Owners of private pools want the floor, walls and waterline cleaned without a hose, a cable or an afternoon's work. We need a cordless robotic pool cleaner that one adult can carry to the pool, switch on and drop in. It scrubs the surface, draws up leaves, sand and grit, and keeps them until the owner empties it by hand.

The buyer is a pool equipment brand that sells the cleaner under its own name and reopens our price every year. It is a middle-priced product. Few different pieces, quick assembly and cheap repair matter more than the last bit of performance. Returns for leaks would cost us the contract.

It works in chlorinated or salt water, and lies in the sun between runs. Surfaces are tile, plaster and liner, with rounded corners between floor and wall. Children may be near it. The battery wears out first, so a workshop must be able to change it quickly with a screwdriver.

| Need | Target or limit |
|---|---|
| Yearly volume | 30,000 |
| Size, length x width x height | at most 470 x 430 x 280 mm |
| Mass, dry | at most 10 kg |
| Depth and sealing of the electrics | 5 m, IP68 |
| Working time on a charge | 2.5 h |
| Pool size | 150 m², each spot crossed twice on a charge |
| Walls | climbs to the waterline on tile of friction 0.6 |
| Water drawn through the filter, on the floor | at least 14 m³/h |
| Debris held | at least 2.5 litres, 1 kg wet |
| Grit kept | 0.3 mm and larger |
| Openings toward the pump | keep out a 5.6 mm child's test finger |
| Battery voltage | below 30 V, fully charged |

# The design

**What holds it to a wall**

The wall is the hard case. Under water only the surplus of weight over buoyancy pulls the robot down, so floats cut that surplus to about 4.5 N. The pump supplies the grip: it draws water in underneath and throws it out through the top. At 15.5 m³/h through a 60 mm outlet the jet runs at 1.5 m/s and pushes with 4.3 kg/s x 1.5 = 6.5 N. Suction under the body adds to that. I estimate 12 N together, still to be tested.

Four wheels with two driven would put only half of that grip to work: 0.6 x 6 = 3.6 N, less than the weight. Two toothed tracks use all of it, 7.2 N. That settles tracks. The remaining 2.7 N must overcome water drag, so the robot will climb more slowly than it runs on the floor.

**Order along the body**

Water enters a 140 x 26 mm slot, crosses the filter, then reaches the pump. With the pump first, leaves would go through the impeller. The filter is a basket at the rear that lifts out upward under a lid with two buckles. A drawer from below would mean turning over a wet 9 kg robot.

The basket and its cap hold 2.8 litres. Their 26 windows open about 27,000 mm² of 250 micron cloth, so water crosses it at only 0.16 m/s. The pump and track motors stand ahead of the basket, with the battery below them.

**One dry box, and a battery apart**

Three separately sealed motors would need three housings and sealed leads between them. One PC-ABS box holds both track motors, the pump motor and the main board, with one gasket and three 8 x 19 x 7 mm shaft seals. A 3 mm silicone cord in a groove 2.3 mm deep is squeezed by 23 per cent.

At 5 m the water presses on the cover with 0.05 MPa x 225 x 130 mm = 1,460 N. Two bulkheads inside the box prop cover and floor against it.

Cells in the same box would save a case and a plug, but every battery change would break the main seal. The battery therefore has its own welded case under the robot, with six screws and a blind-mating plug. It can shift 1 mm each way on its screws, so the plug finds its socket.

Eighteen cells of 3.5 Ah, six in series and three in parallel, give 22.2 V x 10.5 Ah = 233 Wh. Cells of 2.6 Ah cost less, but their 173 Wh would last just 2.5 h at a mean 69 W, and less at full pump load. Two of the larger cells in parallel would give 155 Wh, or 2.3 h.

**Track drive and front brush from one ring gear**

Each track has a 37 mm planetary gear motor of 170 rpm and 0.9 N m. Straight on the wheel it would run the track at 67 m/min and pull only 13 N. A 16-tooth pinion inside a 58-tooth ring in the wheel gives 3.625 to 1. At 22.2 V the wheel turns at 43 rpm and the track runs at 18.5 m/min. Torque is 0.9 x 3.625 x 0.9 = 2.9 N m, or 43 N at the 68 mm pitch radius.

A second pinion in the same ring turns the front brush at 157 rpm, so no brush motor is needed. The rear brush halves ride on the track idlers. Each brush half is a piece of 50 mm ABS pipe under a finned EPDM sleeve.

The gears run in pool water: glass-filled PBT pinions in an acetal ring. The motor shaft is borne beside its pinion by an acetal bush, which also pilots in the box's seal bore and so sets the gear centres.

The track is TPU, moulded 949 mm long for a path of 956 mm. The stretch puts 172 mm² x 22 MPa x 0.71 per cent = 27 N in each run. At rated pull the loads become about 49 and 5 N, so neither run of a new track goes slack and I leave out a tensioner. Above 54 N, as at the 86 N peak, one run does hang slack. TPU also relaxes: with a fifth of the 27 N gone, that happens at rated pull too. If aged tracks then jump cogs in a test, they need a tensioner.

**Pump**

A 60 W brushless motor stands upright under a tower in the box cover. It turns a 58 mm impeller at about 2,600 rpm in a ring with a tip gap of at least 1.1 mm. With a blade pitch of 70 mm and no slip it would pass 27 m³/h. I count on a little under 60 per cent of that on the floor. The outlet guard's slots are less than 5 mm wide.

With the basket out, a hand in its well could reach the impeller from below, and no lid switch stops the pump. The flow guide therefore goes on below its ring as a grille, down to 3 mm over the box cover. Ring, grille and three screwed feet are one ABS moulding, whose slots are drawn by two slides. The slots are 4.6 mm high. Between two posts a hoop of 1.8 x 2.5 mm spans at most 26 mm and gives about 0.3 mm under 10 N, so even with both its hoops pushed apart a slot stays under 5.3 mm.

**Materials and moulds at 30,000 a year**

This volume pays for injection moulds, so screw bosses, seats and bearings go into the mouldings. The shell, chassis and side covers are ASA, for the sun. The polycarbonate lid and control panel and the acetal buckles need UV-stabilised grades; how hot the battery gets in the sun has to be measured. The side plates are glass-filled polypropylene, stiff and hardly swelling in water. Metal in the water is stainless, but for the button's epoxy-coated magnet.

Mouldings need about 0.6 degrees of draft, and more where mould halves shut on each other. The handle is cored from below and from the front, then closed by a welded cap, because a solid bar 24 mm thick would sink and cool slowly. Wheels, idlers, gears, brushes and side covers are the same left and right. Only the side plates and floats need a mould for each hand.

**Leads**

No lead crosses a moving joint. Those from the control panel, charging socket and sonar end in sealed M8 plugs on the box, with eight, four and three poles, so none fits another's socket. The cover's leads inside the box have loops, so the cover can stand beside it while they are plugged in. The button works a Hall switch through a closed wall and cuts the drive supply without the controller.

**Assembly and repair**

The drive unit is closed and leak-tested on the bench. It goes into the chassis with the floats on it, and the shell follows. The M8 plugs are reached through the empty basket well. Brushes come next, then each side from plate to cover, then the battery, basket and lid.

The shell comes off without touching the running gear. A front brush is slower: cover, track and wheel must come off first. That saves a brush motor but works against cheap repair, so the buyer has yet to be asked which he prefers.

**Check against the brief**

The model that follows lacks two changes asked for below: the floats' new trim and the harder basket buffers. Both must be made before release.

- Size: met, about 425 x 384 x 250 mm against 470 x 430 x 280 mm.
- Mass: met, 9.1 kg against 10 kg.
- 5 m and IP68: to be tested. Box and battery are each leak-tested at 0.5 bar; the control panel's welded cup still needs such a test. How long the three shaft seals stay tight in gritty water needs an endurance test.
- Working time: to be tested. 233 Wh / 69 W = 3.4 h. Over 2.5 h the pack allows 93 W; the pump at its rated 2.7 A takes 60 W all the time and leaves 33 W for everything else.
- Pool size: to be tested with the working time. A 0.198 m brush at 18.5 m/min for 150 minutes sweeps 549 m², against 300 needed, before turns and slower climbing.
- Walls: to be tested with a light load. The balance of floats, jet and suction is a sum of estimates, and lifting the nose out of the water adds weight. In the rounded corner above the floor the belly stands off and suction falls, which needs its own trial. The 3.5 Ah cells weigh about 50 g more than cells of 2.6 Ah, so the floats must be trimmed again, from 4.5 N to 4 N. That takes some 30 cm³ more foam on each side, and room for it has yet to be found. Missed with 1 kg of wet sand: it weighs about 5 N under water, more than the 2.7 N in hand. The manual must ask for an empty basket at each start, and the controller must finish the walls before the floor; how much the basket holds by then has to be tested, and the buyer asked whether that will do.
- Flow: to be tested, 15.5 m³/h estimated with a clean filter. What the flow guide's grille takes from it has to be tested too.
- Debris: met for volume, 2.8 litres against 2.5. Whether the bail and the cap's two snap hooks lift 1 kg of it is still to be worked out.
- Grit: met at 0.25 mm for water that crosses a clean filter, missed for the rest. A little would enter unfiltered through the two air vents in the nose, and from the battery's bay through the hole round its plug. Each vent therefore has a rubber flap that lets air out and that suction shuts, and a sponge ring between chassis and box closes the hole round the plug. Once about four fifths of the cloth is blinded, I expect some water to pass the basket's seat unfiltered. Fine grit may also slip past the brush bushes, which has to be tested. The basket's buffers must press harder, by a force still to be worked out from the pump's full suction; lid and buckles must be checked for it too.
- Test finger: met with the basket in or out, under 5 mm at the outlet and at the flow guide's grille, against 5.6 mm. Brushes and tracks stay within a child's reach, so the controller must hold them still until the panel's probes are wet, and the manual must keep bathers out of the pool while it runs.
- Voltage: met, 25.2 V full against 30 V.
- Battery change: met, six screws.
- Price: not costed.

design.py (build123d, millimetres) builds the pieces and their assembly, and ends with product, the parts list, where each made piece names the folder of its shop programs. Its other words: bodies: what moves as one, the first standing still; joins: how the copies of a body hold; joints: a tree, each at 0 in the pose drawn; after: joints that move first; holds_by: the pair that keeps a setting, or hand, or load; loose: taken away before the rest moves; couples: gears, screws, belts and cables; followers: pushed along until they touch; rolls: how it runs on the floor; cables: drawn only; order: each copy with the way it comes from, and how far; show: about six seconds of the product at work; comes_out: pulls right out; along: threaded on before the wire is fixed; limbs: a latch, tab or flap that bends as part of its piece; carries: the load of its use; yearly: how many are made in a year; spec: the ratings, loads, sizes and flows of such a product; drives: what moves each axis; tools: tool points with their payload. Part 1 of 3:

FILE: design.py
"""Cordless tracked pool cleaner. The handle end leads toward +y; the drive wheels' axis lies at y = 0."""
import math
from collections import namedtuple
from functools import cache

from build123d import *


def tan(degrees):
    return math.tan(math.radians(degrees))


def polar(r, degrees):
    return r * math.cos(math.radians(degrees)), r * math.sin(math.radians(degrees))


SIDES = (1, -1)  # right, left; also front, rear
WALL = 3
DRAFT = 0.6
SHUT_OFF = 4  # lean of the edges along which a mould's halves shut on each other
CORNER_R, RIB_R, ROOT_R = WALL / 2, 1.2, 0.8  # inside corners: between walls, at loaded ribs and bosses, at light ones
PLAY = 0.4  # running clearance of moulded pieces, on the diameter
SEAM = 0.3
DIRECTOR_W, DIRECTOR_H = 0.8, 0.5  # energy director of the watertight ultrasonic welds
CUT, KEEP = Mode.SUBTRACT, Mode.INTERSECT

# Thread-forming stainless screws, with the holes and bosses that they take
Tapping = namedtuple("Tapping", "d length head head_h pilot clear boss")
SMALL_SCREW = Tapping(2.9, 9.5, 5.5, 2.4, 2.3, 3.3, 6.5)
SCREW = Tapping(3.5, 13, 6.6, 2.9, 2.8, 3.9, 8)
SHELL_SCREW = Tapping(3.5, 16, 6.6, 2.9, 2.8, 3.9, 8)
AXLE_SCREW = Tapping(4.2, 16, 8, 3.5, 3.3, 4.6, 9.5)
BATTERY_SCREW = SCREW._replace(head=10, clear=5.5)  # washer head over a wide hole: the battery floats 1 mm each way, and its plug locates it
M3, M3_LENGTH, M3_HEAD, M3_HEAD_H, M3_CLEAR = 3, 8, 5.6, 2.4, 3.4
BOARD_T, BOARD_HOLE = 1.6, 3.2

# Threads of the panel connectors, with their thin nuts
Bushing = namedtuple("Bushing", "d pitch af nut_t")
M10, M12, M16 = Bushing(10, 0.75, 12, 2), Bushing(12, 1, 14, 2), Bushing(16, 1, 19, 2.5)

# Gearing: motor pinion and brush gear both run inside the drive wheel's ring
MODULE, RING_TEETH, PINION_TEETH, BACKLASH = 2, 58, 16, 0.3
RATIO = RING_TEETH / PINION_TEETH
CENTRES = MODULE * (RING_TEETH - PINION_TEETH) / 2
GEAR_X, GEAR_W = 133.3, 16

# Axes
WHEEL_Z = 73
IDLER_Y, IDLER_Z = -310, 42
PUMP_Y = -119
RAKE = math.degrees(math.atan2(WHEEL_Z - IDLER_Z, -IDLER_Y))
SPAN = math.hypot(IDLER_Y, WHEEL_Z - IDLER_Z)
BRUSH_ANGLE = -math.degrees(math.asin((WHEEL_Z - IDLER_Z) / CENTRES))
BRUSH_Y = polar(CENTRES, BRUSH_ANGLE)[0]
ROLLER_Y = {1: BRUSH_Y, -1: IDLER_Y}
MOTOR_ANGLE = 172
MOTOR_Y, MOTOR_Z = polar(CENTRES, MOTOR_ANGLE)[0], WHEEL_Z + polar(CENTRES, MOTOR_ANGLE)[1]

# Skin
BODY_X, NOSE_R, TAIL_R = 128.5, 65, 36
TOWER_Z, TOWER_X, TOWER_LEAN, TOWER_BLEND = 182, 102, 12, 44
TOWER_ROWS = [(52, 19, 42, -338, 20), (210, -12, 10, -263, 70)]  # z, front and its corner radius, rear and its corner radius
FRONT_BOW, REAR_BOW = 19, 5  # degrees by which the bowed ends have turned where their corners begin
CROWN_Y, CROWN_Z, CROWN_R, CROWN_FRONT_R, CROWN_REAR_R = -110, 200, 300, 400, 2400
SCOOP_Z, SCOOP_X, SCOOP_BACK, SCOOP_BOW = 116, 80, -1, 22
SCOOP_CORNER, SCOOP_LEAN, SCOOP_BLEND = 17, 12, 15
SCOOP_CREASE, CREASE_H, CREASE_W = [(52, 46), (28, 24)], 1.5, 5
VENT_AT, VENT_SIZE = (36, 18), (2.5, 7)
VENT_FLAP, VENT_FLAP_T, VENT_STUD, VENT_GRIP = (12.6, 11), 0.6, 7, 4.1
NOTCH_X, NOTCH_Z, NOTCH_R = 100, {1: 88, -1: 86}, {1: 5, -1: 2}
# Handle rows: x and z of the middle, turn of the section, thickness, depth behind the seam, outward drift of the tail, swell of the inner face
HANDLE_ROWS = [(91, 146, 0, 24, 98, 11, 19), (92, 163, 0, 27, 112, 14, 25), (91, 180, 0, 26, 112, 17, 27), (88, 195, 2, 22, 68, 14, 15),
               (83, 209, 15, 20, 45, 4, 0), (73, 222, 40, 21, 29, 0, -1), (58, 233, 66, 23, 20, 0, 0), (40, 237, 84, 24, 17, 0, 0),
               (20, 238, 89, 24, 16, 0, 0), (0, 238, 90, 24, 16, 0, 0)]
HANDLE_CURVE = ((-1, 0), (-0.95, 0.75), (-0.9, 1.225), (0.9, 1.225), (0.95, 0.75), (1, 0))  # control points of half a section
HANDLE_Y, HANDLE_Z, HANDLE_LEAN, HANDLE_CAP = 19, 238, 33, 8
HANDLE_CAP_Y, HANDLE_CAP_Z, HANDLE_WEB_Y, HANDLE_WEB_Z = -17.5, 172, -28, 205
LEG_POCKET = [(81.3, 184), (81.6, 177), (83, 172.1), (99.8, 172.1), (99.6, 177), (98.2, 184)]
LID_LINE = [(-155, 260), (-155, 146), (-262, 146), (-278, 137), (-340, 137)]
LIP_T, LIP_H = 2, 4
FIN_Y, FIN_BOW, FIN_FOOT, FIN_TOP, FIN_Z = -268, 9, 62, 42, 214
LID_RIBS, LID_RIB_PITCH, LID_RIB_T, LID_RIB_Y, LID_RIB_Z, ROOF_RIB_Y = 5, 22, 1.6, -283.5, 143.5, -174
LID_GATE_Y, LID_GATE_D = LID_RIB_Y - 1.5, 3.2
BUCKLE_Y, BUCKLE_W, BUCKLE_X, BUCKLE_Z = -241, 38, 115, 141
HINGE_PIN_D, BUCKLE_PIN_L, LUG_W, LUG_R = 3, 32, 4, 3.7
CHEEK_T = 1.8  # end stops beside the buckles
CATCH_X, CATCH_Z, CATCH_T, BARB_H, BARB_RAMP = 111.1, 160, 1.6, 1.3, 36
KNUCKLE_R, ARM_X, ARM_T, ARM_ROOT, LEAF_T, TAB_H = 3.5, 0.5, 1.7, 14, 1.5, 3.2
RECESS_X, RECESS_Z0, RECESS_Z1 = 108, 120, 142.5
SONAR_X, SONAR_Z, SONAR_Y, SONAR_D, SONAR_L = 120, 124, (BUCKLE_Y + 29, BUCKLE_Y - 29), 8, 16.5
SONAR_SEAM, SONAR_SEAM_R, GROOVE_W, GROOVE_H = [(-280, 150), (-280, 107), (-201, 114), (-201, 160)], 8, 1, 0.5
PORT_Y, PORT_L, PORT_H = 17, 12, 3  # M12 charging socket

# Control panel: its pieces are drawn about the button, on the seat
PANEL_Y, PANEL_Z, PANEL_T = -61, 195.5, 3
PANEL_SHAPE = (26.5, 35.5, -23, 47.5, 26, 6)  # front y and half width, rear y and half width, corner radii
ARC_OUTER, ARC_INNER, ARC_END = (21.5, 31, -20, 40, 22, 16), (17.5, 23, -15.5, 29.5, 17, 13), -6
ARC_END_X, ARC_END_R = 31.6, 8
PANEL_SCREWS = [(s * 38.5, -17) for s in SIDES]
BUTTON_D = 28
KEY_WELL_Z, KEY_WELL_FLOOR, KEY_STROKE, MAGNET_D, MAGNET_H, MAGNET_LIP = -4.2, 1.4, 2, 4, 2, 0.4
KEY_GROOVE, KEY_GRIP, KEY_SQUEEZE = 1.4, 3, 0.3
MAGNET_Z = KEY_WELL_Z + KEY_STROKE + MAGNET_LIP
PROBES, PROBE_D, PROBE_L, PROBE_HEAD, PROBE_HEAD_H = [(s * 4, -17.2) for s in SIDES], 2, 13, 3, 0.8
POD_DEPTH, POD_WALL, POD_FLOOR, TONGUE_H, KEY_BOARD_Z = 15, 1.8, 2.4, 0.8, -7
POD_ENTRY, CABLE_D, POT_D, POT_H = (-14, -11), 3.5, 10, 6
KEY_BOARD_SCREWS = [(s * 21.5, -3) for s in SIDES]

# Pump
OUTLET_D, GUARD_D, GUARD_Z, GUARD_EAR_X, GUARD_EAR_T = 60, 65, 193.5, 39, 2
GUARD_RINGS, GUARD_BAR, GUARD_SLOT = 4, 1.4, 4.6  # a child's 5.6 mm finger stays out
PUMP_D, PUMP_L, PUMP_Z, PUMP_SHAFT = 42, 70, 150, 33
IMPELLER_Z, IMPELLER_D, IMPELLER_HUB, BLADES = 169, 58, 15, 4
GUIDE_Z, GUIDE_R, GUIDE_LEGS, GUIDE_FOOT_W = 114, 45, (0, 90, 180), 10.5
GUIDE_ROWS, GUIDE_HOOP, GUIDE_POST, GUIDE_POST_X = 9, 1.8, 2, 20  # the grille's rows of slots, and what stands between them

# Chassis
FLOOR_Z, WELL_R, TUB_WALL = 14, 43.5, 3.5
COLUMNS = [(s * x, y, z) for x, y, z in ((109.5, 5, 105), (114.5, -168, 106), (114.5, -283, 76)) for s in SIDES]
FLOOR_SCREWS = [(-7, 20.5), (-66, 27), (-185, 20), (-262, 20)]
PILLARS = [(5, 112), (46, 90)]  # each takes a screw, over and ahead of the axle
PILLAR_W, PILLAR_DEEP, FLUTE_W = 9, 13.5, 4.4
PLATE_SCREWS = FLOOR_SCREWS + PILLARS
INTAKE_Y, INTAKE_W, INTAKE_L, INTAKE_Z = -209, 140, 26, 36
DRAIN_X, DRAIN_Y, DRAIN_L, DRAIN_W = 96, -224, 62, 26
FLAP_T, PLUG_D = 2, 3.5
SKIRT_Y, SKIRT_L, SKIRT_W, SKIRT_H, SKIRT_T, SKIRT_PLUGS, SKIRT_FLAPS = 34, 170, 7, 9, 1.2, 5, 8
SUPPORT_REACH, SUPPORT_SCREW_X, SUPPORT_PIN_D = 49.3, 9, 8

# Battery
BAY_Y, BAY_W, BAY_L, BAY_Z, LEDGE_Z = -89.5, 209, 123, 43.5, 21
BATTERY_SCREWS = [(s * 114.5, BAY_Y + dy) for s in SIDES for dy in (45, 0, -45)]
CASE_W, CASE_L, CASE_Z = BAY_W - 2, BAY_L - 2, 40
CELL_D, CELL_L = 18.4, 65  # 18650 cells
PROP_T = 2.4
CELL_ROWS = [PROP_T / 2 + 0.2 + (k + 0.5) * CELL_D for k in range(3)]
PLUG_AT, TURRET_D, TURRET_H = (82, -107), 25, 13

# Sealed drive unit
BOX_Y, BOX_W, BOX_L, BOX_Z, RIM_Z, BOX_R = -80.5, 216, 121, 54, 100, 3
BOX_WALL, FLANGE, COVER_T, FACE_T = 3.5, 15, 4, 4
BULKHEAD_X, BULKHEAD_Y, BULKHEAD_L = 62, -63, 82
STAY_ANGLE, STAY_R, STAY_H, STAY_T = 22, 58, 25, 2.8  # two gussets, each way from +y, from the pump's dome to the bulkheads' ends
GASKET_OUT, GASKET_D = 4.5, 3
RIM_SCREWS = [(x, BOX_Y + s * (BOX_L / 2 + 11)) for s in SIDES for x in (-100, -50, 0, 50, 100)] + [(s * (BOX_W / 2 + 11), y) for s in SIDES for y in (-70, -112)]
BOX_SCREWS, BOX_BOSS = [(s * 97, y) for s in SIDES for y in (-72, -130)], 14
BOX_SLOT = 0.8  # how far the box's left end may lie off its bosses, each way along x
MOTOR_D, MOTOR_L, MOTOR_SHAFT, MOTOR_PILOT, MOTOR_PCD = 37, 84, 40, 12, 31
SHAFT_D, SHAFT_FLAT = 8, 7
FACE_SCREWS = [polar(MOTOR_PCD / 2, 45 + 90 * k) for k in range(4)]
SEAL_D, SEAL_W = 19, 7  # rotary shaft seal 8 x 19 x 7
BUSH_PILOT = 3  # how far a motor bush enters the seal's bore
MAIN_BOARD_AT, MAIN_BOARD_W, MAIN_BOARD_L = (-13, -101, 66), 150, 70
MAIN_BOARD_SCREWS = [(a * (MAIN_BOARD_W / 2 - 5), b * (MAIN_BOARD_L / 2 - 5)) for a in SIDES for b in SIDES] + [(13, 4)]
HEADERS = {"battery": (52, -101), "right motor": (12, -86), "left motor": (-12, -86), "pump": (38, -128),
           "speaker": (-36, -72), "panel": (-14, -72), "charge": (14, -72), "sonar": (36, -72)}
ENTRY_Y, ENTRY_X, ENTRY_WALL = -130, {"panel": -76, "charge": 66, "sonar": 97}, 3
SOCKET_TAIL, SOCKET_FACE, LEAD_PLUG_REACH, LEAD_PLUG_L = 12, 3, 6.5, 43  # M8 circular connectors
SPEAKER_AT, SPEAKER_D, SPEAKER_RIM, SPEAKER_H, SACHET_AT = (-92, -109), 20, 2.4, 7, (-72, -80)
FLOAT_OUTLINE = [(4, -16), (115, -16), (115, -108), (46, -108), (46, -84), (24, -62), (4, -62)]
FLOAT_H, FLOAT_POST_AT, FLOAT_POST = 72, (76, -68), 16

# Rows: z, half width, front, rear, rear corner radius
BASKET_ROWS = [(23, 99.5, -159, -256, 22), (140, 102, -157.5, -282, 44)]
CAP_ROWS = [(137, 99.1, -160.5, -278.3, 41.2), (176, 95, -162, -265, 48)]
BASKET_WALL, THROAT_Y, THROAT_Z, MESH_T = 2.5, INTAKE_Y + 3, 46, 0.4
BASKET_R = BASKET_WALL / 2  # inside corners
THROAT_W, THROAT_L = INTAKE_W + 16, INTAKE_L + 22
MESH_Z, MESH_SIZE = 28, {"front": (180, 94), "rear": (120, 94), "side": (66, 68), "top": (76, 66)}
MESH_LAP, MESH_BAR, WINDOW_R = 4, 8, 3  # bonded border of each cloth, bars between its windows, their corners
HOOK_Y, HOOK_Z, HOOK_WINDOW = -205, 120, (20, 20)
BAIL_Y, BAIL_X, BAIL_REACH, BAIL_T, BAIL_DEEP, BAIL_PIN_L = -213, 50, 38, 4, 9, 12  # it hinges over the basket's centre of mass
BAIL_Z = CAP_ROWS[1][0] + BAIL_DEEP / 2
BUFFER_X, BUFFER_H = 70, 11

# Tracks and wheels
TRACK_X, TRACK_W, BELT_T = 154, 43, 4
RIBS, RIB_H, RIB_W, RIB_L, RIB_START = 65, 3, 5.6, 39, 8
COG_H, COG_W, WHEEL_COGS, IDLER_COGS, TRACK_COGS = 3, 4, 46, 25, 103  # all at a pitch of 9.3 once fitted
TRACK_SHORT = 1.7  # at each end, as moulded
PITCH_IN = 5  # pitch line, inside the rib tips
WHEEL_W, WEB_Z, HUB_D, HUB_L, STUB_D = 41.4, 22, 30, 32, 24
STUB_RIBS, STUB_RIB_R, STUB_RIB_L = (0, 60, 115, 205, 250), 34, 29
PLATE_X = BODY_X + WALL
COLLAR_T, BUSH_D, JOURNAL_D, HEX_AF, HEX_L = 1.5, 21, 17, 13, 11
# Side cover rows: x, front radius, rear radius, how far the rear circle lies behind the idler
COVER_ROWS = [(176.3, 66, 35.5, 0), (183, 65, 34.5, 0), (191.6, 45, 14.5, 7)]
COVER_WALL, INLAY_X, INLAY_T, INLAY_SHAPE = 3.2, 189, 3, (43, 12.5, 7)
COVER_POSTS, POST_X = [(-90, 18), (-90, -18), (-245, 0)], 150  # along and across the line of the axes
DISC_POSTS, DISC_POST_H = [(s * 12, 0) for s in SIDES], 12  # on the wheel disc, for the cover's nose
INLAY_HOOKS, HOOK_X = [(u, s * v) for u, v in ((5, 34), (-165, 19), (-285, 8)) for s in SIDES], 179.5

# Brushes
BRUSH_X, BRUSH_L, ADAPTOR_T = 2.2, 97, 2
CORE_D, CORE_WALL = 50, 3.2  # ABS pressure pipe 50 x 3.2
GATE_FLAT = CORE_D / 2 - 1.3  # a flat on each adaptor's flange keeps the gate's vestige off the sleeve
FLOOD_HOLES, FLOOD_D, FLOOD_R, SLEEVE_STRETCH = 6, 7, 15.6, 0.55
FINS, FLAPS, FIN_R, FIN_T, SLIT_W, SLEEVE_T = 12, 5, 41.9, 1.4, 1.2, 2.3


# ---------------------------------------------------------------- features that many pieces share

def box(x0, x1, y0, y1, z0, z1):
    return Solid.make_box(abs(x1 - x0), abs(y1 - y0), abs(z1 - z0), Plane((min(x0, x1), min(y0, y1), min(z0, z1))))


def polygon(*points):
    return Face(Wire.make_polygon(points))


def rod(d, z0, z1):
    return Solid.make_cylinder(d / 2, abs(z1 - z0), Plane.XY.offset(min(z0, z1)))


def turned(*profile):
    """A closed (r, z) profile revolved about z."""
    return Solid.revolve(Plane.XZ * polygon(*profile), 360, Axis.Z)


def lean(height):
    return abs(height) * tan(DRAFT)


def peg(d, z0, z1, draft=DRAFT):
    """A round of diameter d at z0 that narrows toward z1."""
    return turned((0, z0), (d / 2, z0), (d / 2 - abs(z1 - z0) * tan(draft), z1), (0, z1))


def drawn(outline, z0, z1, draft=DRAFT):
    """outline(grow), laid at z0 and drawn up or down to z1, narrowing by the draft."""
    ends = ((z0, 0), (z1, -abs(z1 - z0) * tan(draft)))
    return Solid.make_loft([Pos(0, 0, z) * outline(grow).outer_wire() for z, grow in ends], ruled=True)


def oblong(w, l, r, grow=0):
    with BuildSketch() as outline:
        RectangleRounded(w + 2 * grow, l + 2 * grow, r + grow) if r else Rectangle(w + 2 * grow, l + 2 * grow)
    return outline.face()


def pad(w, l, r, z0, z1, draft=DRAFT):
    """A block with round corners, w by l at z0, that narrows toward z1."""
    if draft < 0:
        grow = abs(z1 - z0) * tan(-draft)
        return pad(w + 2 * grow, l + 2 * grow, r and r + grow, z1, z0, -draft)
    face, rise = oblong(w, l, r), (0, 0, abs(z1 - z0))
    solid = Solid.extrude_taper(face, rise, draft) if draft else Solid.extrude(face, rise)
    return Pos(0, 0, z0) * Rot(0 if z1 > z0 else 180, 0, 0) * solid


def slot(d, reach, grow=0):
    """A round of diameter d, drawn out by reach each way along x."""
    with BuildSketch() as outline:
        SlotCenterToCenter(2 * reach, d + 2 * grow) if reach else Circle(d / 2 + grow)
    return outline.face()


def sharp_edges(part, turn, levels):
    """Where two faces of a part meet in a ridge (turn 1) or a hollow (-1); with levels, only the edges that lie flat at these heights."""
    sides = {}
    for face in part.faces():
        for edge in face.edges():
            if not levels or any(all(abs((edge @ t).Z - z) < 0.01 for t in (0, 0.5, 1)) for z in levels):
                sides.setdefault(edge, []).append((face.normal_at(edge @ 0.5), edge % 0.5))
    return ShapeList(edge for edge, ((normal, way), *others) in sides.items() if any(turn * normal.cross(other).dot(way) > 0.3 for other, _ in others))


def inside_corners(part, *levels):
    return sharp_edges(part, -1, levels)


def outside_corners(part, *levels):
    return sharp_edges(part, 1, levels)


def across(outline, x0, x1):
    """A (y, z) outline drawn across the robot."""
    return Solid.extrude(Plane.YZ.offset(x0) * outline, (x1 - x0, 0, 0))


def rib(length, thick, z0, z1, root=ROOT_R):
    """A rib along x that stands on z0, with a radius at its root."""
    with BuildPart() as body:
        add([pad(length, thick, 0, z0, z1), pad(length + 4 * root, thick + 4 * root, 0, z0, z0 - 1, 0)])
        fillet(inside_corners(body.part), root)
        split(bisect_by=Plane.XY.offset(z0))
    return body.solid()


def wedge(half, z, angle):
    """All that lies between two flanks, which are half from the middle at height z and lean inward."""
    low, high = half + z * tan(angle), half - (300 - z) * tan(angle)
    return Solid.extrude(Plane.XZ.offset(-200) * polygon((-low, 0), (low, 0), (high, 300), (-high, 300)), (0, -700, 0))


def on_side(side, x, y, z, turn=0):
    """A place on the right (1) or left (-1): local z points outward, local x is turned up from forward."""
    return Plane(origin=(side * x, y, z), x_dir=(0, *polar(1, turn)), z_dir=(side, 0, 0)).location


RAKED = Pos(0, WHEEL_Z) * Rot(0, 0, RAKE)  # from the line of the axes to (y, z)


def teardrop(front_r, rear_r, beyond=0, grow=0):
    """The outline round a circle on the wheel axis and one on, or beyond, the idler axis, along the line of the axes."""
    opening = 90 + math.degrees(math.asin((front_r - rear_r) / (SPAN + beyond)))
    front = [Vector(polar(front_r + grow, t)) for t in (-opening, 0, opening)]
    rear = [Vector(polar(rear_r + grow, t)) - (SPAN + beyond, 0) for t in (opening, 180, -opening)]
    with BuildSketch() as outline:
        with BuildLine():
            ThreePointArc(*front)
            Line(front[2], rear[0])
            ThreePointArc(*rear)
            Line(rear[2], front[0])
        make_face()
    return outline.face()


def gear_outline(teeth, root, tip, fat):
    """Involute teeth of 20 degrees, each flank fat thicker than standard; one tooth points along x."""
    pitch = MODULE * teeth / 2
    base = polar(pitch, 20)[0]
    involute = lambda r: math.tan(math.acos(base / r)) - math.acos(base / r)
    half = lambda r: math.degrees(math.pi / 2 / teeth + fat / base + involute(pitch) - involute(max(r, base)))
    edges, step = [], 360 / teeth
    for k in range(teeth):
        at = lambda r, side, ahead=0: polar(r, (k + ahead) * step + side * half(r))
        for side in SIDES:
            edges.append(Edge.make_three_point_arc(at(max(root, base), side), at(pitch, side), at(tip, side)))
            if root < base:
                edges.append(Edge.make_line(at(root, side), at(base, side)))
        edges += [Edge.make_line(at(tip, -1), at(tip, 1)), Edge.make_line(at(root, 1), at(root, -1, 1))]
    return Face(Wire(edges))


def pinion_outline(grow):
    pitch = MODULE * PINION_TEETH / 2
    return gear_outline(PINION_TEETH, pitch - 1.25 * MODULE + grow, pitch + MODULE + grow, grow - BACKLASH / 4)


def ring_outline(grow):
    """The room inside the ring gear; its teeth are shortened to clear the pinions' roots."""
    pitch = MODULE * RING_TEETH / 2
    return gear_outline(RING_TEETH, pitch - 0.75 * MODULE + grow, pitch + 1.25 * MODULE + grow, grow + BACKLASH / 4)


def cog_outline(r, count, grow):
    """A wheel's rim, with a gap for each of the track's cogs; one gap lies on x."""
    gap = [(r + grow, -COG_W / 2 - 1 + grow), (r - COG_H - 0.2 + grow, -COG_W / 2 - 0.2 + grow)]
    gap += [(x, -y) for x, y in gap[::-1]]
    return polygon(*[Vector(p).rotate(Axis.Z, 360 * k / count) for k in range(count) for p in gap])


def hexagon(af, grow):
    return polygon(*[polar((af / 2 + grow) / polar(1, 30)[0], 60 * k) for k in range(6)])


def d_bore(z0, z1):
    """The seat on a motor shaft with its flat, led in at z0."""
    r, wider = SHAFT_D / 2 + 0.01, lean(z1 - z0)
    flat = Pos(SHAFT_FLAT - SHAFT_D + r + 3, 0) * pad(6, 12, 0, z1, z0 - 1)
    return turned((0, z0), (r + wider + 0.5, z0), (r + wider, z0 + 0.5), (r, z1), (0, z1)).cut(flat)


def pilot(screw, z0, z1):
    """The cored hole for a thread-forming screw that enters at z0."""
    return peg(screw.pilot + 0.1, z0, z1, 0.8)


def hook(length, width, thick, barb, tail, slope=0):
    """A snap arm that hangs from z = 0; its barb points to +y and catches at -length. With a slope, a pull frees it."""
    arm, catch = pad(width, thick, 0, 0.5, -length - tail).moved(Pos(0, -thick / 2)), -length - barb * tan(slope)
    ramp = polygon((-0.5, 0.5 * tan(slope) - length), (barb, catch - 0.05), (barb, catch - 0.6), (-0.5, -length - min(tail, 6)))
    return arm.fuse(across(ramp, -0.4 * width, 0.4 * width))


def director(outline, z, way):
    """The ridge along outline(0) that melts into an ultrasonic weld. It is drawn as moulded, into the face that it meets."""
    tip = z + way * DIRECTOR_H
    return drawn(lambda g: outline(g + DIRECTOR_W / 2), z, tip, 35).cut(drawn(lambda g: outline(g - DIRECTOR_W / 2), z, tip, -35))


def hinge_lug(root):
    """Carries a hinge pin that lies along x, root over the face that it stands on."""
    with BuildPart() as lug:
        add(pad(LUG_W, 2 * LUG_R, 0, -root, LUG_R - 0.2))
        fillet(lug.edges().group_by(Axis.Z)[-1].filter_by(Axis.X), LUG_R - 0.5)
    return lug.part


# ---------------------------------------------------------------- skin: each body takes its depth below the outer face

def tower_outline(row, depth):
    z, front_y, front_r, rear_y, rear_r = row
    x = TOWER_X + (TOWER_Z - z) * tan(TOWER_LEAN)
    with BuildLine() as outline:
        for side in SIDES:
            flank = []
            for end, y, r, bow in ((1, front_y, front_r, FRONT_BOW), (-1, rear_y, rear_r, REAR_BOW)):
                centre = Vector(side * (x - r), y - end * (r + (x - r) * tan(bow / 2)))
                corner = [centre + (side * u, end * v) for u, v in (polar(r - depth, t) for t in (0, 40, 90 - bow))]
                flank.append(ThreePointArc(*corner) @ 0)
                if side > 0:
                    ThreePointArc(corner[2], (0, y - end * depth), (-corner[2].X, corner[2].Y))
            Line(*flank)
    return Pos(0, 0, z) * outline.wire()


@cache
def tower(depth):
    """Lofted between its two rows, with true planes for flanks."""
    loft = Solid.make_loft([tower_outline(row, depth) for row in TOWER_ROWS], ruled=True)
    flat = lambda face: all(abs(e.length - (e @ 1 - e @ 0).length) < 1e-6 for e in face.edges())
    return Solid(Shell([polygon(*[e @ 0 for e in f.outer_wire().order_edges()]) if flat(f) else f for f in loft.faces()]))


@cache
def sky(depth):
    """All that lies over the deck, which falls away quickly to the nose and slowly to the tail."""
    centre = CROWN_Z - CROWN_R
    x, z = polar(CROWN_R - depth, 50)
    with BuildSketch(Plane.XZ.offset(-CROWN_Y)) as section:
        with BuildLine():
            ThreePointArc((x, centre + z), (0, CROWN_Z - depth), (-x, centre + z))
            Polyline((-x, centre + z), (-x, centre + 20), (x, centre + 20), (x, centre + z))
        make_face()
    with BuildPart() as under:
        revolve(section.sketch, Axis((0, CROWN_Y, CROWN_Z - CROWN_FRONT_R), (-1, 0, 0)), 40)
        revolve(section.sketch, Axis((0, CROWN_Y, CROWN_Z - CROWN_REAR_R), (1, 0, 0)), 8)
    return box(-115, 115, IDLER_Y, 5, 150, 260).cut(under.part).solid()


@cache
def scoop(depth):
    """The finger recess under the handle; it opens a little toward the nose."""
    high = 90
    grow = (high - depth) * tan(SCOOP_LEAN) + depth
    with BuildPart() as bowl:
        with BuildSketch(Plane.XY.offset(SCOOP_Z - depth + high)):
            with BuildLine():
                nose = ThreePointArc((-SCOOP_X, SCOOP_BACK - SCOOP_BOW), (0, SCOOP_BACK), (SCOOP_X, SCOOP_BACK - SCOOP_BOW))
                Polyline(nose @ 1, (SCOOP_X + 4, 3 * NOSE_R), (-SCOOP_X - 4, 3 * NOSE_R), nose @ 0)
            make_face()
            fillet(vertices(), SCOOP_CORNER)
            offset(amount=grow)
        extrude(-bowl.pending_faces.pop(), high, taper=SCOOP_LEAN)
        fillet(bowl.edges().group_by(Axis.Z)[0], SCOOP_BLEND + depth)
    return bowl.solid().rotate(Axis((0, PORT_Y, SCOOP_Z), (1, 0, 0)), -DRAFT)


@cache
def hump(depth):
    """The barrel between the tracks, with the tower blended into it."""
    with BuildPart() as body:
        add(across(RAKED * teardrop(NOSE_R, TAIL_R, grow=-depth), -200, 200))
        add(tower(depth))
        flanks = [f for f in body.faces() if f.bounding_box().max.Z > CROWN_Z > f.bounding_box().min.Z]
        fillet([e for f in flanks for e in f.edges() if e.bounding_box().max.Z < TOWER_Z], TOWER_BLEND + depth)
        add(sky(depth), mode=CUT)
        add(scoop(depth), mode=CUT)
        add(wedge(BODY_X - depth, IDLER_Z, DRAFT), mode=KEEP)
    return body.solid()


def handle_seam(z):
    return HANDLE_Y + (z - HANDLE_Z) * tan(HANDLE_LEAN)


@cache
def handle(depth):
    """The arch, lofted through its rows and trimmed flush with the tower's flanks."""
    sections = []
    for k, (x, z, turn, thick, tail, drift, swell) in enumerate(HANDLE_ROWS):
        a, b = HANDLE_ROWS[max(k - 1, 0)], HANDLE_ROWS[min(k + 1, len(HANDLE_ROWS) - 1)]
        steep = math.hypot(1, (handle_seam(b[1]) - b[4] - handle_seam(a[1]) + a[4]) / math.dist(a[:2], b[:2]))
        curves = []
        for reach, aside, inward in ((depth * steep - tail, drift, swell), (HANDLE_CAP - depth, 0, 0)):
            spots = [(polar(out * (thick / 2 - depth * (1 + along / 3)) + aside * along - inward * (n == 1), turn), reach * along)
                     for n, (out, along) in enumerate(HANDLE_CURVE)]
            curves.append([(x + dx, handle_seam(z + dz) + dy, z + dz - depth * (k == 0)) for (dx, dz), dy in spots])
        sections.append(curves)
    sections += [[[(-x, y, z) for x, y, z in curve] for curve in curves] for curves in sections[-2::-1]]
    arch = Solid.make_loft([Wire([Edge.make_bezier(*back), Edge.make_bezier(*front[::-1])]) for back, front in sections])
    return (arch & wedge(TOWER_X - depth, TOWER_Z, TOWER_LEAN)).solid()


def before_seam(ahead, z):
    """All that lies over z and ahead of the handle's seam, which ends upright at the legs; the tower's nose is left out."""
    y, knee = HANDLE_CAP_Y + ahead, HANDLE_Z + (HANDLE_CAP_Y - HANDLE_Y) / tan(HANDLE_LEAN)
    return across(polygon((y, knee), (y, z), (200, z - 3), (200, 300), (handle_seam(300) + ahead, 300)), -120, 120).cut(box(-60, 60, -30, 300, 0, CROWN_Z - 4))


def handle_mouth(grow):
    """Seen from the front: what the core in the handle's bar can draw out through."""
    edge = [Vector(x, z) + Vector(polar(thick / 2 - WALL - 0.2 + grow, turn)) for x, z, turn, thick, *_ in HANDLE_ROWS[1:]]
    arch = Edge.make_spline(edge + [Vector(-p.X, p.Y) for p in edge[-2::-1]], parameters=list(range(2 * len(edge) - 1)))
    return Face(Wire([arch, Edge.make_line(arch @ 1, arch @ 0)]))


def under_parting(lift=0.5):
    """All that lies under the joint of shell and chassis, which runs just over both axes."""
    line = [(200, WHEEL_Z), (0, WHEEL_Z), (IDLER_Y, IDLER_Z), (-500, IDLER_Z)]
    return across(polygon(*[(y, z + lift) for y, z in line], (-500, -100), (200, -100)), -250, 250)


def lid_zone(drop, ahead=0):
    return across(polygon(*[(y + ahead, z - drop) for y, z in LID_LINE], (LID_LINE[-1][0], LID_LINE[0][1])), -150, 150)


def panel_outline(grow=0, shape=PANEL_SHAPE):
    front, front_x, rear, rear_x, front_r, rear_r = shape
    with BuildSketch() as outline:
        Polygon((rear_x, rear), (front_x, front), (-front_x, front), (-rear_x, rear), align=None)
        fillet(outline.vertices().group_by(Axis.Y)[-1], front_r)
        fillet(outline.vertices().group_by(Axis.Y)[0], rear_r)
        offset(amount=grow + 1)
        offset(amount=-1)
    return outline.face()


def pod_outline(grow=0):
    """The sealed cup under the panel: its rear corners are cut back to clear the panel's screws."""
    corners = [(21, -22.4), (42.5, -8), (33.5, 24.5)]
    with BuildSketch() as outline:
        Polygon(*corners, *[(-x, y) for x, y in corners[::-1]], align=None)
        fillet(outline.vertices().group_by(Axis.Y)[-1], 24)
        fillet(outline.vertices().filter_by_position(Axis.Y, -30, -5), 6)
        offset(amount=grow + 3)
        offset(amount=-3)
    return outline.face()


def pod_tongue(grow):
    """The tongue on the cup's rim, which is welded to the floor of a wider groove in the panel."""
    return drawn(lambda g: pod_outline(g - 0.6 + grow), 0, TONGUE_H, 5).cut(drawn(lambda g: pod_outline(g - 1.6 - grow), 0, TONGUE_H, -5))


def guard_blank(grow):
    """The outlet guard's disc with its two ears."""
    return peg(GUARD_D + 2 * grow, 0, 10, -1).fuse(pad(2 * GUARD_EAR_X + 9 + 2 * grow, 9 + 2 * grow, 4 + grow, 0, 10, -1))


PANEL_AT, OUTLET_AT = Pos(0, PANEL_Y, PANEL_Z), Pos(0, PUMP_Y, GUARD_Z)


# ---------------------------------------------------------------- shell, lid and what they carry

def axle_cheek(grow):
    """Seen from the side: where the chassis' flank rises over its two pillars."""
    (y0, z0), (y1, z1), reach = *PILLARS, PILLAR_W / 2 + 1.5 + grow
    foot = WHEEL_Z - 3
    rear, front = (reach + (z + reach - foot) * tan(SHUT_OFF) for z in (z0, z1))
    return polygon((y0 - rear, foot), (y0 - reach, z0 + reach), (y0 + reach, z0 + reach), (y1 + reach, z1 + reach), (y1 + front, foot))


def bush_arch(d, y, z):
    """Seen from the side: a round-topped notch that widens downward."""
    u, v = polar(d / 2, SHUT_OFF)
    foot = u + (v + d) * tan(SHUT_OFF)
    with BuildSketch() as outline:
        with BuildLine():
            top = ThreePointArc((y + u, z + v), (y, z + d / 2), (y - u, z + v))
            Polyline(top @ 1, (y - foot, z - d), (y + foot, z - d), top @ 0)
        make_face()
    return outline.face()


def roller_notch(end):
    return Plane.XZ.offset(-ROLLER_Y[end]) * Pos(0, NOTCH_Z[end] - 50) * pad(2 * NOTCH_X + 1, 100, NOTCH_R[end], 0, -end * 60, 0)


def flank_notches():
    """Openings in the shell's rim, behind the side plates: over the rear bushes, the motor bushes and the chassis' cheeks."""
    outlines = bush_arch(BUSH_D + PLAY, IDLER_Y, IDLER_Z), bush_arch(SEAL_D + 1, MOTOR_Y, MOTOR_Z), axle_cheek(PLAY)
    return [across(outline, s * (BODY_X - 6), s * (BODY_X + 6)) for outline in outlines for s in SIDES]


def scoop_shoulder(side):
    """The scoop's floor swells toward each corner, behind a crease that runs out at the nose."""
    (x0, y0), (x1, y1) = SCOOP_CREASE
    rows = [(x0, y0, 0), (x1, y1, CREASE_H), (x1 - 1, SCOOP_BACK - 2 * SCOOP_BOW, CREASE_H + 0.8)]
    sections = [[(x - CREASE_W / 2, -CREASE_H * 1.5), (x + CREASE_W, 0), (TOWER_X, 0), (TOWER_X, -CREASE_H * 1.5)] for x, _, _ in rows]
    swell = Solid.make_loft([Wire.make_polygon([(side * x, y, SCOOP_Z - 0.5 + high + z) for x, z in section]) for section, (_, y, high) in zip(sections, rows)], ruled=True)
    return swell & scoop(WALL / 2)


def vent_flap_places():
    """On the swell of the scoop's floor, which falls a little toward the nose."""
    crease_y = SCOOP_CREASE[1][1]
    fall = 0.8 / (crease_y - SCOOP_BACK + 2 * SCOOP_BOW)
    z = SCOOP_Z - 0.5 + CREASE_H + fall * (crease_y - VENT_AT[1])
    return [Pos(s * VENT_AT[0], VENT_AT[1], z) * Rot(-math.degrees(math.atan(fall)), 0, 0) * Rot(180, 0, 90 - 90 * s) for s in SIDES]


def scoop_holes():
    """For the charging socket, and two vents that let the air out of the nose."""
    return [Pos(0, PORT_Y) * rod(M12.d + 0.2, SCOOP_Z - 5, SCOOP_Z + 2), *[Pos(s * VENT_AT[0], VENT_AT[1]) * pad(*VENT_SIZE, 1, SCOOP_Z - 5, SCOOP_Z + 2) for s in SIDES],
            *[place * Pos(VENT_STUD, 0) * rod(PLUG_D, -1, VENT_GRIP + 1) for place in vent_flap_places()]]


def sonar_seam():
    # The panel round the sonar is moulded with the shell, and a groove marks its edge
    with BuildSketch() as line:
        Polygon(*SONAR_SEAM, align=None)
        fillet(line.vertices(), SONAR_SEAM_R)
        offset(amount=-GROOVE_W, mode=CUT)
    return (across(line.face(), TOWER_X - 6, BODY_X) & box(0, BODY_X, 0, IDLER_Y, 0, SONAR_Z + 9)).cut(hump(GROOVE_H))


@cache
def make_shell(drilled=True):
    """Upper shell with the handle. The legs are cored from below and the bar from the front, with a web between them."""
    with BuildPart() as room:
        add(hump(WALL))
        fillet(outside_corners(room.part), CORNER_R)
        add(lid_zone(WALL, 2).cut(tower(WALL + SEAM + LIP_T)), mode=CUT)
        with Locations(PANEL_AT):
            add(drawn(lambda g: panel_outline(g + 3), -WALL, 8, -2), mode=CUT)
            add(drawn(lambda g: panel_outline(g + 2), -WALL, -9, -35))
        with Locations(OUTLET_AT):
            add(peg(GUARD_D + 5, -WALL + 0.5, 10, -2), mode=CUT)
            add(pad(2 * GUARD_EAR_X + 14, 14, 6, -WALL + 0.5, 10, -2), mode=CUT)
        for side in SIDES:
            with Locations((side * (HANDLE_ROWS[2][0] + 7), HANDLE_WEB_Y + 12.6)):
                add(pad(44, 30, 0, HANDLE_CAP_Z - 2, CROWN_Z, -DRAFT), mode=CUT)
            with Locations((side * (RECESS_X - WALL + 15), BUCKLE_Y)):
                add(pad(30, BUCKLE_W + 2 * WALL, 0, RECESS_Z0 - WALL, LID_LINE[1][1] + 1, -DRAFT), mode=CUT)
    with BuildPart() as legs:
        add(handle(WALL))
        add(Pos(0, HANDLE_WEB_Y - WALL - 75) * pad(240, 150, 0, HANDLE_WEB_Z - WALL, 130, -DRAFT), mode=KEEP)
        add(wedge(LEG_POCKET[0][0] - 1.5, TOWER_Z, -1), mode=CUT)
        fillet([edge for edge in outside_corners(legs.part) if edge.center().Z > HANDLE_CAP_Z - 5 and edge.center().Y > 2 * HANDLE_WEB_Y], RIB_R)
    with BuildPart() as bar:
        add(handle(WALL))
        add(Plane.XZ * drawn(handle_mouth, -HANDLE_Y - 12, 70), mode=KEEP)
        add(across(polygon((-70, HANDLE_WEB_Z + 0.5), (HANDLE_WEB_Y, HANDLE_WEB_Z), (HANDLE_WEB_Y, TOWER_Z + 1), (40, TOWER_Z),
                           (40, 260), (-70, 260)), -120, 120), mode=KEEP)
        add(wedge(LEG_POCKET[0][0], TOWER_Z, 3) & box(-100, 100, -100, 100, 100, CROWN_Z), mode=CUT)
        for side in SIDES:
            add(Solid.extrude(Plane.XZ.offset(-HANDLE_WEB_Y) * polygon(*[(side * x, z) for x, z in LEG_POCKET]), (0, 15, 0)))
        fillet(outside_corners(bar.part).filter_by_position(Axis.Y, HANDLE_WEB_Y - 0.1, HANDLE_WEB_Y + 0.1), RIB_R)
    with BuildPart() as mouth:  # the lid's opening, less the lip that locates the lid
        add(lid_zone(0))
        add(tower(WALL + SEAM).cut(lid_zone(-LIP_H, 1)), mode=CUT)
    with BuildPart() as bosses:
        for x, y, z in COLUMNS:
            with Locations((x, y)):
                add(peg(SHELL_SCREW.boss, z, z + 50, -DRAFT))
                add(pilot(SHELL_SCREW, z, z + 30), mode=CUT)
        add(hump(WALL / 2), mode=KEEP)
    with BuildPart() as barrels:
        with Locations(*[on_side(1, SONAR_X, y, SONAR_Z) for y in SONAR_Y]):
            add(turned((0, 0), (6.5, 0), (7.5, -1), (8, -20), (0, -20)))
        add(hump(WALL / 2), mode=CUT)
    with BuildPart() as shell:
        add(hump(0))
        add(handle(0))
        with Locations(PANEL_AT):
            add(drawn(lambda g: panel_outline(g + 2), PANEL_T - 0.4, -6.5, -45))
        for opening in (under_parting(), mouth.part, before_seam(-0.5, HANDLE_CAP_Z), room.part, legs.part, bar.part):
            add(opening, mode=CUT)
        add([*map(roller_notch, SIDES), *flank_notches()], mode=CUT)
        add(bosses.part)
        fillet([edge for edge in inside_corners(shell.part) if edge.is_closed and 1 < edge.length / (math.pi * SHELL_SCREW.boss) < 2], RIB_R)  # roots of the bosses
        add([scoop_shoulder(side) for side in SIDES])
        add(sonar_seam(), mode=CUT)
        add(barrels.part)
        with Locations(*[on_side(s, RECESS_X, BUCKLE_Y, (RECESS_Z0 + RECESS_Z1) / 2) for s in SIDES]):
            add(pad(BUCKLE_W, RECESS_Z1 - RECESS_Z0, 2, 0, 15, -2), mode=CUT)
        with Locations(*[on_side(s, BUCKLE_X, BUCKLE_Y + k * (BUCKLE_PIN_L - LUG_W) / 2, BUCKLE_Z) for s in SIDES for k in SIDES]):
            add(hinge_lug(8))
        with Locations(PANEL_AT):
            add(drawn(lambda g: panel_outline(g + SEAM), 0, 10, -1), mode=CUT)
            add(drawn(lambda g: pod_outline(g + 0.4), -WALL - 1, 1, -1), mode=CUT)
        seats = [PANEL_AT * Pos(p) for p in PANEL_SCREWS] + [OUTLET_AT * Pos(s * GUARD_EAR_X, 0) for s in SIDES]
        with Locations(OUTLET_AT):
            add(guard_blank(0), mode=CUT)
            add(rod(OUTLET_D, -5, 1), mode=CUT)
        with Locations(*seats):
            add(peg(SMALL_SCREW.boss, -1, -9))
            add(rod(SMALL_SCREW.pilot, -10, 1), mode=CUT)
        with Locations(*[on_side(1, SONAR_X, y, SONAR_Z, 90) for y in SONAR_Y]):
            add(peg(SONAR_D + 0.5, 1, -18), mode=CUT)
        add(scoop_holes(), mode=CUT)
        if drilled:
            with Locations(*[Pos(s * BUCKLE_X, BUCKLE_Y, BUCKLE_Z) * Rot(90, 0, 0) for s in SIDES]):
                add(rod(HINGE_PIN_D, -BUCKLE_W / 2, BUCKLE_W / 2), mode=CUT)
    return shell.part


def make_handle_cap():
    # Closes the handle's cored front, so the crease becomes a welded seam
    with BuildPart() as cap:
        add(handle(0))
        add(before_seam(-0.5, HANDLE_CAP_Z + 0.2), mode=KEEP)
        add(handle(WALL), mode=CUT)
    return cap.part


def lid_body(depth):
    with BuildPart() as body:
        add(tower(depth))
        add(box(-150, 150, LID_LINE[0][0] + 10, 2 * IDLER_Y, 120, 220), mode=KEEP)
        add(sky(depth), mode=CUT)
        fillet([e for e in body.edges() if e.bounding_box().min.Z > 165 and e.center().Y < LID_LINE[0][0]], WALL + 1 - depth)
    return body.solid()


def fin_outline(grow):
    t = 1.5 + grow
    with BuildSketch() as outline:
        with BuildLine():
            arcs = [ThreePointArc((-FIN_FOOT, FIN_Y + FIN_BOW + d), (0, FIN_Y + d), (FIN_FOOT, FIN_Y + FIN_BOW + d)) for d in (t, -t)]
            Line(arcs[0] @ 0, arcs[1] @ 0)
            Line(arcs[0] @ 1, arcs[1] @ 1)
        make_face()
    return outline.face()


def make_lid():
    seam_z = LID_LINE[1][1]
    with BuildPart() as fin:
        with BuildSketch(Plane.XZ.offset(-FIN_Y)) as face:
            Polygon((-FIN_FOOT + 1, TOWER_Z), (FIN_FOOT - 1, TOWER_Z), (FIN_TOP, FIN_Z), (-FIN_TOP, FIN_Z), align=None)
            fillet(face.vertices().group_by(Axis.Y)[-1], 14)
        extrude(amount=20, both=True)
        add(drawn(fin_outline, TOWER_Z - 1, FIN_Z + 1), mode=KEEP)
    with BuildPart() as cheeks:  # each shut buckle lies between two, so the lid cannot slide off
        add(pad(2 * (BUCKLE_X + ARM_X), CHEEK_T, 0, CATCH_Z + LEAF_T, seam_z - 1, -DRAFT))
        fillet(cheeks.edges().group_by(Axis.Z)[-1].filter_by(Axis.Y), 4)
    with BuildPart() as ribs:
        add(Pos(0, ROOF_RIB_Y) * pad(2 * TOWER_X, LID_RIB_T + 0.4, 0, CROWN_Z, TOWER_Z - 10) & sky(2 * WALL))
        with Locations((0, LID_RIB_Y - 8)), GridLocations(LID_RIB_PITCH, 0, LID_RIBS, 1):
            add(pad(LID_RIB_T, 16, 0, LID_RIB_Z, TOWER_Z, -DRAFT))
        with Locations((0, LID_GATE_Y)):
            add(peg(LID_GATE_D, LID_LINE[-1][1], TOWER_Z, -DRAFT))  # the gate's post hangs free between the shell's lip and the basket
        add(lid_body(WALL / 2), mode=KEEP)
    with BuildPart() as lid:
        for side in SIDES:  # catches for the buckles
            with Locations((side * (CATCH_X - 5), BUCKLE_Y)):
                add(pad(10, BUCKLE_W - 4, 0, CATCH_Z, seam_z - 1, -DRAFT))
                add(pad(10 - 2 * CATCH_T, BUCKLE_W, 0, CATCH_Z + 0.1, CATCH_Z - 1.6), mode=CUT)
        with Locations((0, BUCKLE_Y)), GridLocations(0, BUCKLE_W + CHEEK_T + 2 * PLAY, 1, 2):
            add(cheeks.part)
        add([lid_body(0), fin.part])
        fillet(inside_corners(lid.part).filter_by_position(Axis.Z, TOWER_Z, FIN_Z), ROOT_R)
        add(lid_body(WALL), mode=CUT)
        add(ribs.part)
        with Locations(*[(s * (CATCH_X - 7.3), BUCKLE_Y) for s in SIDES]):
            add(pad(10, BUCKLE_W - 8.6, 0, CATCH_Z - 3.9, seam_z - 2, -DRAFT), mode=CUT)
        add(lid_zone(0, -SEAM).cut(lid_zone(10).cut(lid_zone(0))), mode=KEEP)
    return lid.part


def buckle_profile(grow):
    """Seen along the pin, x outward: springy arm, thumb tab, leaf with the barb that drops behind the lid's catch, and heel that stops on the lugs."""
    inner, top, arm = CATCH_X - CATCH_T - BUCKLE_X - 0.1, CATCH_Z - BUCKLE_Z + 0.1, ARM_X - ARM_T
    points = [(ARM_X, LUG_R + 0.4), (ARM_X, top + TAB_H), (arm + 0.1, top + TAB_H), (arm - 0.2, top + LEAF_T), (inner - 2.5, top + LEAF_T), (inner - 2.5, top + 0.2),
              (inner - 2.2, top - BARB_H), (inner - BARB_H / tan(BARB_RAMP), top - BARB_H), (inner, top), (arm - 0.8, top), (arm, top - 0.8), (arm, LUG_R + 3.2), (arm - 0.8, LUG_R + 2.4),
              (-3.2, LUG_R + 2), (-3.2, LUG_R), (-1.8, LUG_R)]
    return Face(polygon(*points).outer_wire().offset_2d(grow - 0.01, Kind.INTERSECTION))


def make_buckle():
    """Drawn about its pin, which lies along z."""
    knuckle = BUCKLE_PIN_L / 2 - LUG_W - SEAM
    with BuildPart() as buckle:
        add(drawn(buckle_profile, 0, BUCKLE_W / 2))
        add(across(oblong(2 * (CATCH_Z - BUCKLE_Z + TAB_H + 0.3), BUCKLE_W + 0.2, 6), -12, 12), mode=KEEP)  # round corners
        add(peg(2 * KNUCKLE_R, 0, knuckle, 1))
        with Locations((-0.7, KNUCKLE_R)):
            add(pad(3.4, 3, 0, 0, knuckle))
        add(peg(HINGE_PIN_D + 0.2, 0, knuckle, -0.8), mode=CUT)
        mirror(about=Plane.XY)
    return buckle.part


def make_outlet_guard():
    top, radii = CROWN_Z - GUARD_Z, [OUTLET_D / 2 - k * (GUARD_SLOT + GUARD_BAR) for k in range(1, GUARD_RINGS + 1)]
    with BuildPart() as guard:
        add(guard_blank(-SEAM))
        add(peg(OUTLET_D, 0, 10, -1), mode=CUT)
        for r in radii:
            add(turned((r, 0), (r + GUARD_BAR, 0), (r + GUARD_BAR - 0.15, 10), (r + 0.15, 10)))
        with PolarLocations(0, 2, 22.5, 180):
            add(pad(OUTLET_D + 2, GUARD_BAR + 0.2, 0, 0, 10, 1))
        with PolarLocations((OUTLET_D / 2 + radii[1]) / 2 + 0.7, 4, 67.5):
            add(pad(OUTLET_D / 2 - radii[1], GUARD_BAR + 0.2, 0, 0, 10, 1))
        add(turned((0, top), (10, top), (GUARD_EAR_X + 6, top - 2.7), (GUARD_EAR_X + 6, 11), (0, 11)), mode=CUT)  # crowned like the deck
        with GridLocations(2 * GUARD_EAR_X, 0, 2, 1):
            add(box(-4.5, 4.5, -6, 6, GUARD_EAR_T, 10), mode=CUT)
            Hole(SMALL_SCREW.clear / 2)
    return guard.part


def light_band(grow, z0, z1, front=True):
    """The ring round the button: its lit front arc, or the rest."""
    ring = drawn(lambda g: panel_outline(g + grow, ARC_OUTER), z0, z1, 1).cut(drawn(lambda g: panel_outline(g - grow, ARC_INNER), z0, z1, -1))
    ends = [Pos(s * ARC_END_X, ARC_END + ARC_END_R) * rod(2 * (ARC_END_R + (grow if front else 1)), z0 - 1, z1 + 1) for s in SIDES]
    lit = box(-50, 50, ARC_END + ARC_END_R / 2, 50, z0 - 1, z1 + 1).fuse(*ends)
    return ring & lit if front else ring.cut(lit)

def make_panel():
    r, ring, grip = BUTTON_D / 2, BUTTON_D / 2 - KEY_GROOVE, KEY_WELL_Z + KEY_GRIP
    with BuildPart() as panel:
        extrude(panel_outline(), PANEL_T, dir=(0, 0, 1))
        chamfer(panel.edges().group_by(Axis.Z)[-1], 0.5)
        add(light_band(0, 0, PANEL_T + 1), mode=CUT)
        add(light_band(-0.3, PANEL_T - 0.5, PANEL_T + 1, front=False).cut(box(-7, 7, -30, 0, 0, 5)), mode=CUT)
        with Locations((0, PROBES[0][1] - 1.5)):
            add(pad(2, 6, 0.8, PANEL_T, PANEL_T + 1.2))  # rib between the probes
        with Locations(*[(x, PANEL_SHAPE[2]) for x, _ in PROBES]):
            add(drawn(lambda g: oblong(4.5, 6, 1, g), PANEL_T - 0.8, PANEL_T + 1, -2), mode=CUT)  # notches that drain the probes
        add(pod_tongue(0.15), mode=CUT)
        add(peg(BUTTON_D + 3.4, 0, KEY_WELL_Z - KEY_WELL_FLOOR))  # the button's well is closed below, and a ring in it grips the skirt
        add(turned((0, KEY_WELL_Z), (ring - 1.5, KEY_WELL_Z), (ring - 1.4, grip), (ring - 0.3, grip), (ring, grip - 0.5), (ring, KEY_WELL_Z),
                   (r, KEY_WELL_Z), (r + lean(PANEL_T - KEY_WELL_Z), PANEL_T), (0, PANEL_T)), mode=CUT)
        with Locations(*PROBES):
            Hole(PROBE_D / 2 + 0.06)
        with Locations(*PANEL_SCREWS):
            Hole(SMALL_SCREW.clear / 2)
            add(rod(SMALL_SCREW.head + 0.6, PANEL_T - 1.4, PANEL_T), mode=CUT)
        with Locations(*KEY_BOARD_SCREWS):
            add(peg(SMALL_SCREW.boss, 0, KEY_BOARD_Z))
            add(pilot(SMALL_SCREW, KEY_BOARD_Z, PANEL_T / 2), mode=CUT)
    return panel.part


def make_light_guide():
    with BuildPart() as guide:
        add(light_band(-0.05, 0, PANEL_T))
        add(light_band(0.7, -1.2, 0))  # bonded under the panel
    return guide.part


def make_button():
    """Silicone key on a thin web, whose magnet works a Hall switch through the floor of the well. Water gets under it, so depth does not press it."""
    r, tip, grip = BUTTON_D / 2 - SEAM, KEY_WELL_Z + KEY_STROKE, KEY_WELL_Z + KEY_GRIP
    inner, outer, pocket = BUTTON_D / 2 - KEY_GROOVE - KEY_SQUEEZE, BUTTON_D / 2, MAGNET_D - 0.2
    with BuildPart() as button:
        add(turned((0, tip), (3.5, tip), (4, 1), (7, 1), (7.5, 2.6), (inner, 2.6), (inner, KEY_WELL_Z + 0.5), (inner + 0.3, KEY_WELL_Z), (outer - 0.3, KEY_WELL_Z),
                   (outer, KEY_WELL_Z + 0.5), (outer, grip), (r, grip + 0.5), (r, PANEL_T - 0.3), (r - 0.6, PANEL_T + 0.3), (6, PANEL_T + 0.5), (4, PANEL_T), (0, PANEL_T)))
        add([rod(pocket, MAGNET_Z, MAGNET_Z + MAGNET_H), rod(pocket - 0.8, tip, MAGNET_Z)], mode=CUT)
        with PolarLocations(r, 4):
            add(pad(5, 3, 0, KEY_WELL_Z, grip + 2.5), mode=CUT)  # flooding slots
    return button.part


def make_panel_cup():
    floor = POD_FLOOR - POD_DEPTH
    with BuildPart() as cup:
        add(drawn(pod_outline, 0, -POD_DEPTH))
        fillet(cup.edges().group_by(Axis.Z)[0], CORNER_R + POD_WALL)
        add(drawn(lambda g: pod_outline(g - POD_WALL), 0, floor), mode=CUT)
        fillet(inside_corners(cup.part, floor), CORNER_R)
        add([pod_tongue(0), director(lambda g: pod_outline(g - 1.1), TONGUE_H, 1)])
        with Locations(POD_ENTRY):
            add(peg(POT_D + 4, -POD_DEPTH, -POD_DEPTH - POT_H))
            add(peg(POT_D, -POD_DEPTH, -POD_DEPTH - POT_H, -DRAFT), mode=CUT)
            Hole(CABLE_D / 2 + 0.25)
        fillet(inside_corners(cup.part, -POD_DEPTH), ROOT_R)
    return cup.part


KEY_BOARD_CORNERS = [(19, -20.1), (38, -7), (34, 8), (26, 18), (14, 21.5)]


def make_key_board():
    with BuildPart() as board:
        with BuildSketch():
            Polygon(*KEY_BOARD_CORNERS, *[(-x, y) for x, y in KEY_BOARD_CORNERS[::-1]], align=None)
            with Locations(*KEY_BOARD_SCREWS):
                Circle(BOARD_HOLE / 2, mode=CUT)
            with Locations(*PROBES):
                Circle(PROBE_D / 2 + 0.1, mode=CUT)
        extrude(amount=BOARD_T)
    return board.part


PROBE_PROFILE = [(0, -PROBE_L), (PROBE_D / 2 - 0.3, -PROBE_L), (PROBE_D / 2, 0.3 - PROBE_L), (PROBE_D / 2, 0), (PROBE_HEAD / 2, 0),
                 (PROBE_HEAD / 2, PROBE_HEAD_H - 0.3), (PROBE_HEAD / 2 - 0.3, PROBE_HEAD_H), (0, PROBE_HEAD_H)]


def make_probe_pin():
    with BuildPart() as pin:
        add(turned(*PROBE_PROFILE))
    return pin.part


# ---------------------------------------------------------------- chassis

def brush_well(end, depth):
    """The room of the front (1) or rear (-1) roller, open below and toward that end."""
    r = WELL_R + depth
    at = lambda u, v: (ROLLER_Y[end] + end * u, IDLER_Z + v)
    with BuildSketch() as outline:
        with BuildLine():
            hood = ThreePointArc(at(*polar(r, 179)), at(*polar(r, 135)), at(0, r))
            Polyline(hood @ 1, at(60, r), at(60, -IDLER_Z), at(-r - IDLER_Z * tan(1), -IDLER_Z), hood @ 0)
        make_face()
    with BuildPart() as well:
        add(across(outline.face(), -120, 120) & wedge(NOTCH_X + depth, IDLER_Z + WELL_R, DRAFT))
        if not depth:
            fillet([edge for edge in well.edges().filter_by(Axis.X, reverse=True) if edge.geom_type != GeomType.LINE], CORNER_R)
    return well.solid()


@cache
def tub(depth):
    """The chassis as a solid, less the brush wells, the battery bay and the notches beside the rear cheeks."""
    with BuildPart() as body:
        add(across(RAKED * teardrop(NOSE_R, TAIL_R, grow=-depth), -BODY_X, BODY_X))
        add(box(-150, 150, 100, -400, 0, FLOOR_Z + depth), mode=CUT)
        if depth:
            add(wedge(BODY_X - depth, WHEEL_Z, -DRAFT), mode=KEEP)
        add([brush_well(end, depth) for end in SIDES], mode=CUT)
        with Locations((0, BAY_Y)):
            add(pad(BAY_W + 2 * depth, BAY_L + 2 * depth, 4 + depth, BAY_Z + depth, 0, -DRAFT), mode=CUT)
            add(pad(300, BAY_L + 2 * depth + 2 * lean(BAY_Z - LEDGE_Z), 0, LEDGE_Z + depth, 0, -DRAFT), mode=CUT)
        with Locations(*[on_side(s, NOTCH_X + 11 - depth, IDLER_Y - TAIL_R, IDLER_Z - 23) for s in SIDES]):
            add(pad(40 + 2 * depth, 40 + 2.1 * depth, 0, 0, 30, -DRAFT), mode=CUT)
    return body.solid()


def flap_plugs(length, count=3):
    return [((k / (count - 1) - 0.5) * (length - 16), 0) for k in range(count)]


DRAIN_AT = [Pos(s * DRAIN_X, DRAIN_Y, FLOOR_Z) * Rot(0, 0, -90 * s) for s in SIDES]
SKIRT_AT = [Pos(0, INTAKE_Y + end * SKIRT_Y, FLOOR_Z) * Rot(0, 0, 90 + 90 * end) for end in SIDES]
SUPPORT_SCREWS = [(s * SUPPORT_SCREW_X, ROLLER_Y[end] - end * SUPPORT_REACH) for end in SIDES for s in SIDES]


def column_bore(z):
    return peg(9, z - WALL, 0, -DRAFT)


def flank_openings(side):
    """The flutes that hollow the pillars from outside, and the way for the motor bush."""
    foot, nose = FLOOR_Z + TUB_WALL, Plane.YZ * drawn(lambda g: RAKED * teardrop(NOSE_R, TAIL_R, grow=g - WALL), side * (BODY_X + 2), side * NOTCH_X)
    flutes = []
    for y, z in PILLARS:
        with BuildPart() as flute:
            add(pad(FLUTE_W, z - 4 - foot, 1.5, 1, 2.5 - PILLAR_DEEP))
            fillet(flute.edges().group_by(Axis.Z)[0], RIB_R)
        flutes.append((on_side(side, BODY_X, y, (foot + z - 4) / 2) * flute.part & nose).solid())
    return [*flutes, on_side(side, BODY_X, MOTOR_Y, MOTOR_Z) * peg(SEAL_D + 1.5, 1, -5)]
